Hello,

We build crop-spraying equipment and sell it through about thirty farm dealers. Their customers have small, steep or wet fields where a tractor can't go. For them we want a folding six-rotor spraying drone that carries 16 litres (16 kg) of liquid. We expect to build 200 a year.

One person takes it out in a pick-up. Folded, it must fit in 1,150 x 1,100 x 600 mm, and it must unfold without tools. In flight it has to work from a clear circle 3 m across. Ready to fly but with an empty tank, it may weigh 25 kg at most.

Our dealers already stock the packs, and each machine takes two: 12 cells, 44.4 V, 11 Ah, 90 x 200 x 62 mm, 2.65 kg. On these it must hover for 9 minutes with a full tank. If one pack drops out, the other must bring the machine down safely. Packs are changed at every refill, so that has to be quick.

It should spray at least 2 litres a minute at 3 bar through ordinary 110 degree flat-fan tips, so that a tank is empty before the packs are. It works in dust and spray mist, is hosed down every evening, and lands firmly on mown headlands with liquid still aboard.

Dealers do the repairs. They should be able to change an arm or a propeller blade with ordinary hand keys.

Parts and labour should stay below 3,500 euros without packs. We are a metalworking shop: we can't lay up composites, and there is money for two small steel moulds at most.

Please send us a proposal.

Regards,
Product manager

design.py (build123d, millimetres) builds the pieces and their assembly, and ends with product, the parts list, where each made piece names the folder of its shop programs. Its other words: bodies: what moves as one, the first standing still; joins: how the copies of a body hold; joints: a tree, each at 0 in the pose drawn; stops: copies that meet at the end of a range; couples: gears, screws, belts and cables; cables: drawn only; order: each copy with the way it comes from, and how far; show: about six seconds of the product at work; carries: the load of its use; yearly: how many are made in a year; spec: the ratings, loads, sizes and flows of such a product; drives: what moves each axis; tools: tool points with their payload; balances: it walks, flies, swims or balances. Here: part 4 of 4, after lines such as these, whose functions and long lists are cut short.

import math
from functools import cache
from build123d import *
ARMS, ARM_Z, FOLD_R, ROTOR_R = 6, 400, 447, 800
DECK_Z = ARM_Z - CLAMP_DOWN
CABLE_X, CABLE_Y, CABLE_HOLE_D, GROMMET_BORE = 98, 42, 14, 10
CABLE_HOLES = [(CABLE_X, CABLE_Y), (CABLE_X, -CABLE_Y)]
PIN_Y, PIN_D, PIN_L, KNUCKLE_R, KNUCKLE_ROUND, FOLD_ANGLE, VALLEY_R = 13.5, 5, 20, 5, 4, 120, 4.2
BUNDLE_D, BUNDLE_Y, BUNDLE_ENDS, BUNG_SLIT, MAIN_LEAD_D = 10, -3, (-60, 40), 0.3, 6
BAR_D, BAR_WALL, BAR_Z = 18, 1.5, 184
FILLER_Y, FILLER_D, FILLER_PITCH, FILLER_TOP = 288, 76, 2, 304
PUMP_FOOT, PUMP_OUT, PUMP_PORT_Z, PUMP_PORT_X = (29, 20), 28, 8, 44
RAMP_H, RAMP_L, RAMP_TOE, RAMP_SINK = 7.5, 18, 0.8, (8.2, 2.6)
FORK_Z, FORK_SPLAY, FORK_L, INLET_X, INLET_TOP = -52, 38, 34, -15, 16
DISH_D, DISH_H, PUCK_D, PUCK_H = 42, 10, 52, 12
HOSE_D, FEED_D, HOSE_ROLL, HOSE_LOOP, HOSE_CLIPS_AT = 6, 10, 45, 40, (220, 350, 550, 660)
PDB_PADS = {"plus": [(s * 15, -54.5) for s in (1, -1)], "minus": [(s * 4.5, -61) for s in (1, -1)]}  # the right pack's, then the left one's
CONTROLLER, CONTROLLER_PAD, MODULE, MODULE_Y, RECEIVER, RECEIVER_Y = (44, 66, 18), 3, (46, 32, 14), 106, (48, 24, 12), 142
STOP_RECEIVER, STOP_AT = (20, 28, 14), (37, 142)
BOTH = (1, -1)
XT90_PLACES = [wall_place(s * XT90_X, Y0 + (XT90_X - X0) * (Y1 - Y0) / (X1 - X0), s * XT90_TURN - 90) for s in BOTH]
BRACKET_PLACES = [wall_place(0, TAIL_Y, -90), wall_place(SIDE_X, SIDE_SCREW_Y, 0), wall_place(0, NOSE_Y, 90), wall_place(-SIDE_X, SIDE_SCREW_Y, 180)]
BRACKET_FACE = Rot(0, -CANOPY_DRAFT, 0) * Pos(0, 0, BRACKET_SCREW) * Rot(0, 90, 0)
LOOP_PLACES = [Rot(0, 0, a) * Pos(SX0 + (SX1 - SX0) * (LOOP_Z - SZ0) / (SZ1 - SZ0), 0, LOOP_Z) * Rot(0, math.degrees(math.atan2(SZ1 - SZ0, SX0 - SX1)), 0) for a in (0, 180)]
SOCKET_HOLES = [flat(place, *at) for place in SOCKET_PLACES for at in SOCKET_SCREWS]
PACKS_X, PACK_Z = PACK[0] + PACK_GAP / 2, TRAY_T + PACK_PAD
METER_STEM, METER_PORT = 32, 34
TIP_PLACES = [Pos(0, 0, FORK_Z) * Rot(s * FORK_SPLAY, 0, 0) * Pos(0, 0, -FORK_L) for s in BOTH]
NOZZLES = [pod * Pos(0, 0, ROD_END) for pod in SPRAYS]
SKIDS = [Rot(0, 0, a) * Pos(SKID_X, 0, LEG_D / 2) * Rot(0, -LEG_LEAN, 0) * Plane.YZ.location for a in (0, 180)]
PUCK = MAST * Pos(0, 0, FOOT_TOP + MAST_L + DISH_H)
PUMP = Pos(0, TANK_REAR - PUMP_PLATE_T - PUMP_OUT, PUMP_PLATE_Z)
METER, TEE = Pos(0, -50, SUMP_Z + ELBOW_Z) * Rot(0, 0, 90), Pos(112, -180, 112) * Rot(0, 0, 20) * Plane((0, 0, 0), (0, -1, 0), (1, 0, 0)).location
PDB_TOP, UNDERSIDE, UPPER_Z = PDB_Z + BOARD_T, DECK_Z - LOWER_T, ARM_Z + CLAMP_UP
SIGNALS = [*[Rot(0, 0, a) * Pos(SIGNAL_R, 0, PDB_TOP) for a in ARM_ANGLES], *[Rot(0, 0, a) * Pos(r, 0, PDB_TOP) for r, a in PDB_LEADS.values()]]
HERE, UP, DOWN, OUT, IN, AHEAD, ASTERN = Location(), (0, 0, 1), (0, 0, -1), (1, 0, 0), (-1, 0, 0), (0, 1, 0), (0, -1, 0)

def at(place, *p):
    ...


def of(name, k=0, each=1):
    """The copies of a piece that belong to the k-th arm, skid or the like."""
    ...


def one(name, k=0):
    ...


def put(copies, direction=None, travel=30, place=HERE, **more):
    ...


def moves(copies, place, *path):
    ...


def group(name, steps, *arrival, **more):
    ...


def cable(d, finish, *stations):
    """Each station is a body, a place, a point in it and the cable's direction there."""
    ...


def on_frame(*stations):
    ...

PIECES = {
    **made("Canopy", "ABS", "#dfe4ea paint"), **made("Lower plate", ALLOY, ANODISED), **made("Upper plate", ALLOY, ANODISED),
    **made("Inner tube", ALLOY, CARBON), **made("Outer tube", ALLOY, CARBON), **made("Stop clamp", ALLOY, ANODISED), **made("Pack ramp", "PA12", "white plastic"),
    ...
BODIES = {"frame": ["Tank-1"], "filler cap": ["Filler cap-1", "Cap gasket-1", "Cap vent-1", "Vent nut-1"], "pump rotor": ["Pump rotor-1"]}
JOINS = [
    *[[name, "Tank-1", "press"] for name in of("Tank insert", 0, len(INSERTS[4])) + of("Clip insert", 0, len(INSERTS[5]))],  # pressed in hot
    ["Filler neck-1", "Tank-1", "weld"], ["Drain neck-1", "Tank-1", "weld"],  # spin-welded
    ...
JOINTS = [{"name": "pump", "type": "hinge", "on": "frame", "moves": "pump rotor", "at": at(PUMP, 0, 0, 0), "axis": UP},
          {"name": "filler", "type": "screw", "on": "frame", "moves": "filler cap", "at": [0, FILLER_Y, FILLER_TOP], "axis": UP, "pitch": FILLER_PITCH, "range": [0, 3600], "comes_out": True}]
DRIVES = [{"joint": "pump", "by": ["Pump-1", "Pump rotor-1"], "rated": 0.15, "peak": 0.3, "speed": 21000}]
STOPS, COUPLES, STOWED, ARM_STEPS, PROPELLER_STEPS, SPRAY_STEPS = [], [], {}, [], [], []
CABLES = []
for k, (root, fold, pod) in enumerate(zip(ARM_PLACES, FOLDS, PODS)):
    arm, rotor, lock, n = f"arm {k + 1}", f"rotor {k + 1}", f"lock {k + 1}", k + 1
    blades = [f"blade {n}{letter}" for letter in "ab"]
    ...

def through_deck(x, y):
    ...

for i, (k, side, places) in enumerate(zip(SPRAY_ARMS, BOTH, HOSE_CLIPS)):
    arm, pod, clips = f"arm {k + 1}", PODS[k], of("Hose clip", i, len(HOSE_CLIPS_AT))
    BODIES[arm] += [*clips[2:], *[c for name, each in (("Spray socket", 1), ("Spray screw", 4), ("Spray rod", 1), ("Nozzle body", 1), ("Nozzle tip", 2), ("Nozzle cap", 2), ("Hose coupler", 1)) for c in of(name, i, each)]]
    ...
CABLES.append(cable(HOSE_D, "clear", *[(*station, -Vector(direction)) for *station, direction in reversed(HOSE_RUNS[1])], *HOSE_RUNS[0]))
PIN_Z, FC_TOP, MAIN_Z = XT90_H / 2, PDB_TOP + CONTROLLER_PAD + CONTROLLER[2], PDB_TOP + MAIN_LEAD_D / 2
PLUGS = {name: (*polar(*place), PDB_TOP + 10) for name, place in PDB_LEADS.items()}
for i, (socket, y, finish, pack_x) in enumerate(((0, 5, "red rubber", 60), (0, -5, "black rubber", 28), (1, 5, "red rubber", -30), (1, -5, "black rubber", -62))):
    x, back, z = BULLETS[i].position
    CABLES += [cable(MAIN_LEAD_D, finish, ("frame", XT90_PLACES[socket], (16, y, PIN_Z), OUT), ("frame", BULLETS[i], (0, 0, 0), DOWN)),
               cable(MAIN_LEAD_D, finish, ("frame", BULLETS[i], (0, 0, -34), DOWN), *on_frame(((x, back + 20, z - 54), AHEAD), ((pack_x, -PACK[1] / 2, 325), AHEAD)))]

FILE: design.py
# Between the rear arms' clamps the red leads lie over the black ones
for place, side, plus, minus in zip(XT90_PLACES, BOTH, *PDB_PADS.values()):
    CABLES += [cable(MAIN_LEAD_D, "red rubber", ("frame", place, (-24, 5, PIN_Z), IN), *on_frame(((side * 8, -102, MAIN_Z + 8), (-side * 0.3, 1, 0.2)), ((side * 4, -74, MAIN_Z + 10), (side * 0.1, 1, -0.1)), ((*plus, MAIN_Z), (side * 0.7, 0.7, -0.6)))),
               cable(MAIN_LEAD_D, "black rubber", ("frame", place, (-24, -5, PIN_Z), IN), *on_frame(((minus[0], -82, MAIN_Z), AHEAD), ((*minus, MAIN_Z), AHEAD)))]
CABLES += [
    # The pump's and the flowmeter's leads climb beside the packs, which slide out astern
    cable(3.5, "black rubber", ("frame", PUMP, (0, 0, 35), UP), *on_frame(((50, -180, 246), (1, 0.4, 0.5)), ((100, -146, 290), (0.2, 1, 1)), ((100, -70, 312), (0, 1, 0.3)), *through_deck(CABLE_X, -CABLE_Y - 1.5),
                                                                          ((78, -41, 398), (-1, 0.3, 0.3)), ((50, -28, 403), (-1, 0.5, 0)), (PLUGS["pump"], DOWN))),
    cable(2, "black rubber", ("frame", METER, (0, -18, 0), ASTERN), *on_frame(((36, -80, 78), (0, -1, 0.4)), ((38, -165, 116), (0, -1, 0.7)), ((48, -177, 170), UP), ((60, -176, 240), (1, 0.3, 0.9)),
                                                                              ((103.5, -146, 289), (0.2, 1, 1)), ((103.5, -68, 310), (0, 1, 0.3)), *through_deck(CABLE_X, -CABLE_Y + 2),
                                                                              ((86, -38, 391), (-1, 0.1, 0)), ((62, -36, 391), (-1, 0.2, 0)), ((CONTROLLER[0] / 2, -27, 393), IN))),
    cable(2.5, "grey rubber", *on_frame((PLUGS["monitor"], UP), (Vector(PLUGS["monitor"]) + (8, 0, 8), OUT), ((-CONTROLLER[0] / 2, PLUGS["monitor"][1], PDB_TOP + 18), OUT))),
    cable(2.5, "grey rubber", *on_frame((PLUGS["controller"], UP), (Vector(PLUGS["controller"]) + (0, -8, 8), ASTERN), ((0, CONTROLLER[1] / 2, PDB_TOP + 18), ASTERN))),
    cable(3, "red rubber", *on_frame((PLUGS["module"], UP), (Vector(PLUGS["module"]) + (0, 9.5, 9.5), AHEAD), ((0, MODULE_Y - MODULE[1] / 2, DECK_Z + 10), (0, 1, -0.5)))),
    cable(2.5, "red rubber", *on_frame(((7, MODULE_Y - MODULE[1] / 2, DECK_Z + 9), ASTERN), ((7, 62, FC_TOP - 8), ASTERN), ((7, CONTROLLER[1] / 2, FC_TOP - 8), ASTERN))),
    cable(2, "grey rubber", *on_frame((PLUGS["stop"], UP), ((6, 69, 397), AHEAD), ((28, 124, 396), (0.3, 1, 0)), ((33, STOP_AT[1] - 4, DECK_Z + STOP_RECEIVER[2]), DOWN))),
    cable(2.5, "white rubber", *on_frame(((-7, RECEIVER_Y - 4, DECK_Z + RECEIVER[2]), UP), ((-7, RECEIVER_Y - 12, DECK_Z + RECEIVER[2] + 8), ASTERN), ((-7, CONTROLLER[1] / 2, FC_TOP - 6), ASTERN))),
    cable(3.5, "black rubber", ("frame", PUCK, (0, PUCK_D / 2, 3), (0, 1, -0.6)),
          *on_frame(((152, 62, 470), (-0.1, 0.45, -1)), ((146, 88, 395), DOWN), ((141, 58, 354), (-0.4, -1, -0.3)), ((116, 44, 348), (-1, -0.1, 0.1)), *through_deck(CABLE_X, CABLE_Y),
                    ((84, 42, 393), IN), ((64, 37, 393), (-0.87, -0.5, 0)), ((CONTROLLER[0] / 2, 18, 393), IN))),
    cable(FEED_D, "clear", ("frame", METER, (-METER_PORT, 0, 0), IN), *on_frame(((-135, -195, 130), (0, -0.4, 1))), ("frame", PUMP, (-PUMP_PORT_X, 0, PUMP_PORT_Z), OUT)),
    cable(FEED_D, "clear", ("frame", PUMP, (PUMP_PORT_X, 0, PUMP_PORT_Z), OUT), ("frame", TEE, (0, -24, 0), AHEAD)),
]

SKID_STEPS = []
for i, (place, turn) in enumerate(zip(SKIDS, (HERE, Rot(0, 0, 180)))):
    sockets = [step for j, s in enumerate(BOTH) for step in (moves(one("Leg socket", 2 * i + j), turn, (0, -40 * s, 0), (0, 0, 40)), put([one("Leg screw", 2 * i + j), *of("Leg pinch screw", 2 * i + j, 2)], OUT, 45, turn))]
    SKID_STEPS += [*group(f"skid {i + 1}", [put(of("Skid", i)), moves(of("Crossbar", i), place, (0, -40, 0), (0, 0, 30)), put(of("Guard lug", i), IN, 20, turn), *sockets], OUT, 60, turn),
                   put(of("Clip cap", i, 2), OUT, 30, turn), put(of("Clip screw", i, 4), OUT, 30, turn)]
TANK_STEPS = [
    put("Tank-1"), put("Filler neck-1", UP), put(of("Tank insert", 0, 4), UP), put(of("Tank insert", 1, 4), ASTERN),
    *[put(copies, UP, 30, place) for i, place in enumerate(LOOP_PLACES) for copies in (of("Tank insert", 4 + i, 2), of("Strap loop", i), of("Loop screw", i, 2))],
    *[put(of(name, i, 2), direction) for i, direction in enumerate((OUT, IN)) for name in ("Clip insert", "Tank clip", "Clip bolt")],
    put("Drain neck-1", DOWN), put("Tank outlet-1", DOWN, 45), put("Pump bracket-1", ASTERN), put(of("Pump bracket screw", 0, 4), ASTERN), put(["Pump-1", "Pump rotor-1"], ASTERN), put(of("Pump screw", 0, 4), ASTERN),
    put("Battery tray-1", UP), put(of("Tray screw", 0, 2), UP), put("Pack ramp-1", UP), put(of("Ramp screw", 0, 2), UP), put("Tray pad-1", UP), put("Lip pad-1", UP),
    *group("filler cap", [put("Filler cap-1"), put("Cap gasket-1", DOWN), put("Cap vent-1", UP), put("Vent nut-1", DOWN)], UP)]
DECK_STEPS = [
    put("Lower plate-1"), put(of("Plate grommet", 0, len(CABLE_HOLES)), UP), put(of("Stop clamp", 0, ARMS) + of("Root clamp", 0, ARMS), UP), put(of("Lower plate screw", 0, 4 * ARMS), DOWN), put(of("Canopy bracket", 0, 4), UP), put(of("Bracket screw", 0, 4), DOWN),
    put(of("Power socket", 0, 2), UP), put(of("Socket holder", 0, 2), UP), put(of("Holder screw", 0, 4), DOWN), put(of("Board screw", 0, 4), DOWN), put(of("Board spacer", 0, 4), UP),
    *group("board", [put("Distribution board-1"), put(of("Motor socket", 0, ARMS), UP), put(of("Signal connector", 0, len(SIGNALS)), UP), put(of("Motor fuse", 0, ARMS), UP)], UP, 60), put(of("Board nut", 0, 4), UP),
    put("Damping pad-1", UP, 60), put("Flight controller-1", UP, 60), put(["Power module-1", "Receiver-1", "Stop receiver-1"], UP, 60)]
ORDER = [
    *TANK_STEPS, *SKID_STEPS, *group("deck", DECK_STEPS, UP), put(of("Socket screw", 0, len(SOCKET_HOLES)), UP), *ARM_STEPS, put(of("Motor plug", 0, ARMS), UP, 50),
    *SPRAY_STEPS, put("Rear tie-1", in_place="tied"), put("Upper plate-1", UP), put(of("Arm key screw", 0, ARMS), UP), put(of("Upper plate screw", 0, 2 * ARMS), UP), put(of("Pinch screw", 0, 2 * ARMS), UP, 45), put("Flowmeter-1", ASTERN, 20), put("Hose tee-1", DOWN, 20),
    moves("Guard bar-1", HERE, (0, 0, 2), (0, -100, 0)), put(of("Guard screw", 0, 2), UP),
    put("Mast-1", UP), put("Antenna dish-1", UP), put("Antenna-1", UP), moves("Canopy-1", HERE, (0, 0, 65), (-25, 0, 0), (0, 0, 130)),
    *[put(one(name, i), UP, 20, place * BRACKET_FACE) for i, place in enumerate(BRACKET_PLACES) for name in ("Canopy washer", "Canopy screw")], *PROPELLER_STEPS,
    *[moves(pack, HERE, (0, 0, RAMP_H - PACK_Z + 0.5), (0, -300, 0)) for pack in of("Battery pack", 0, 2)], put("Battery strap-1", in_place="threaded"),
    put(of("Red connector", 0, 2) + of("Black connector", 0, 2), ASTERN), *[put(one("Power plug", i), OUT, 20, place) for i, place in enumerate(XT90_PLACES)]]

product = {
    "name": "Six-rotor folding crop sprayer", "yearly": 200, "pieces": PIECES, "bodies": BODIES, "joins": JOINS, "joints": JOINTS, "stops": STOPS, "couples": COUPLES, "drives": DRIVES, "cables": CABLES, "order": ORDER,
    "balances": True,
    "tools": [{"on": "Tank-1", "at": [0, 0, BAR_Z], "payload_kg": 16}],
    "carries": [{"on": ["Tank-1"], "newtons": 160}],
    "show": [{"move": STOWED, "seconds": 0.8}, {"move": {f"fold {k + 1}": FOLD_ANGLE for k in range(ARMS)}, "seconds": 1.1}, {"move": {f"fold {k + 1}": 0 for k in range(ARMS)}, "seconds": 1.1},
             {"move": dict.fromkeys(STOWED, 0), "seconds": 0.8}, {"move": {"pump": 2160, **{f"rotor {k + 1}": 1440 if k % 2 else -1440 for k in range(ARMS)}}, "seconds": 3, "steady": True}],
    "spec": {"grams": 24000, "volts": 44.4, "watts": 5000, "run_hours": 0.15,
             # The tank breathes through its cap and bears only its head of liquid; 3 bar stand in the spray line, and the pump's bypass opens at 4
             "loads": [{"in": "Tank-1", "bar": 0.05}],
             "flows": [{"of": "water", "bar": 0.05, "in": [0, FILLER_Y, FILLER_TOP - 5], "out": at(METER, -28, 0, 0), "bore": 5},
                       *[{"of": "water", "bar": 3, "in": at(place, INLET_X, 0, INLET_TOP - 2), "out": at(place * TIP_PLACES[0], 0, 0, -5), "bore": 3} for place in NOZZLES]]},
}
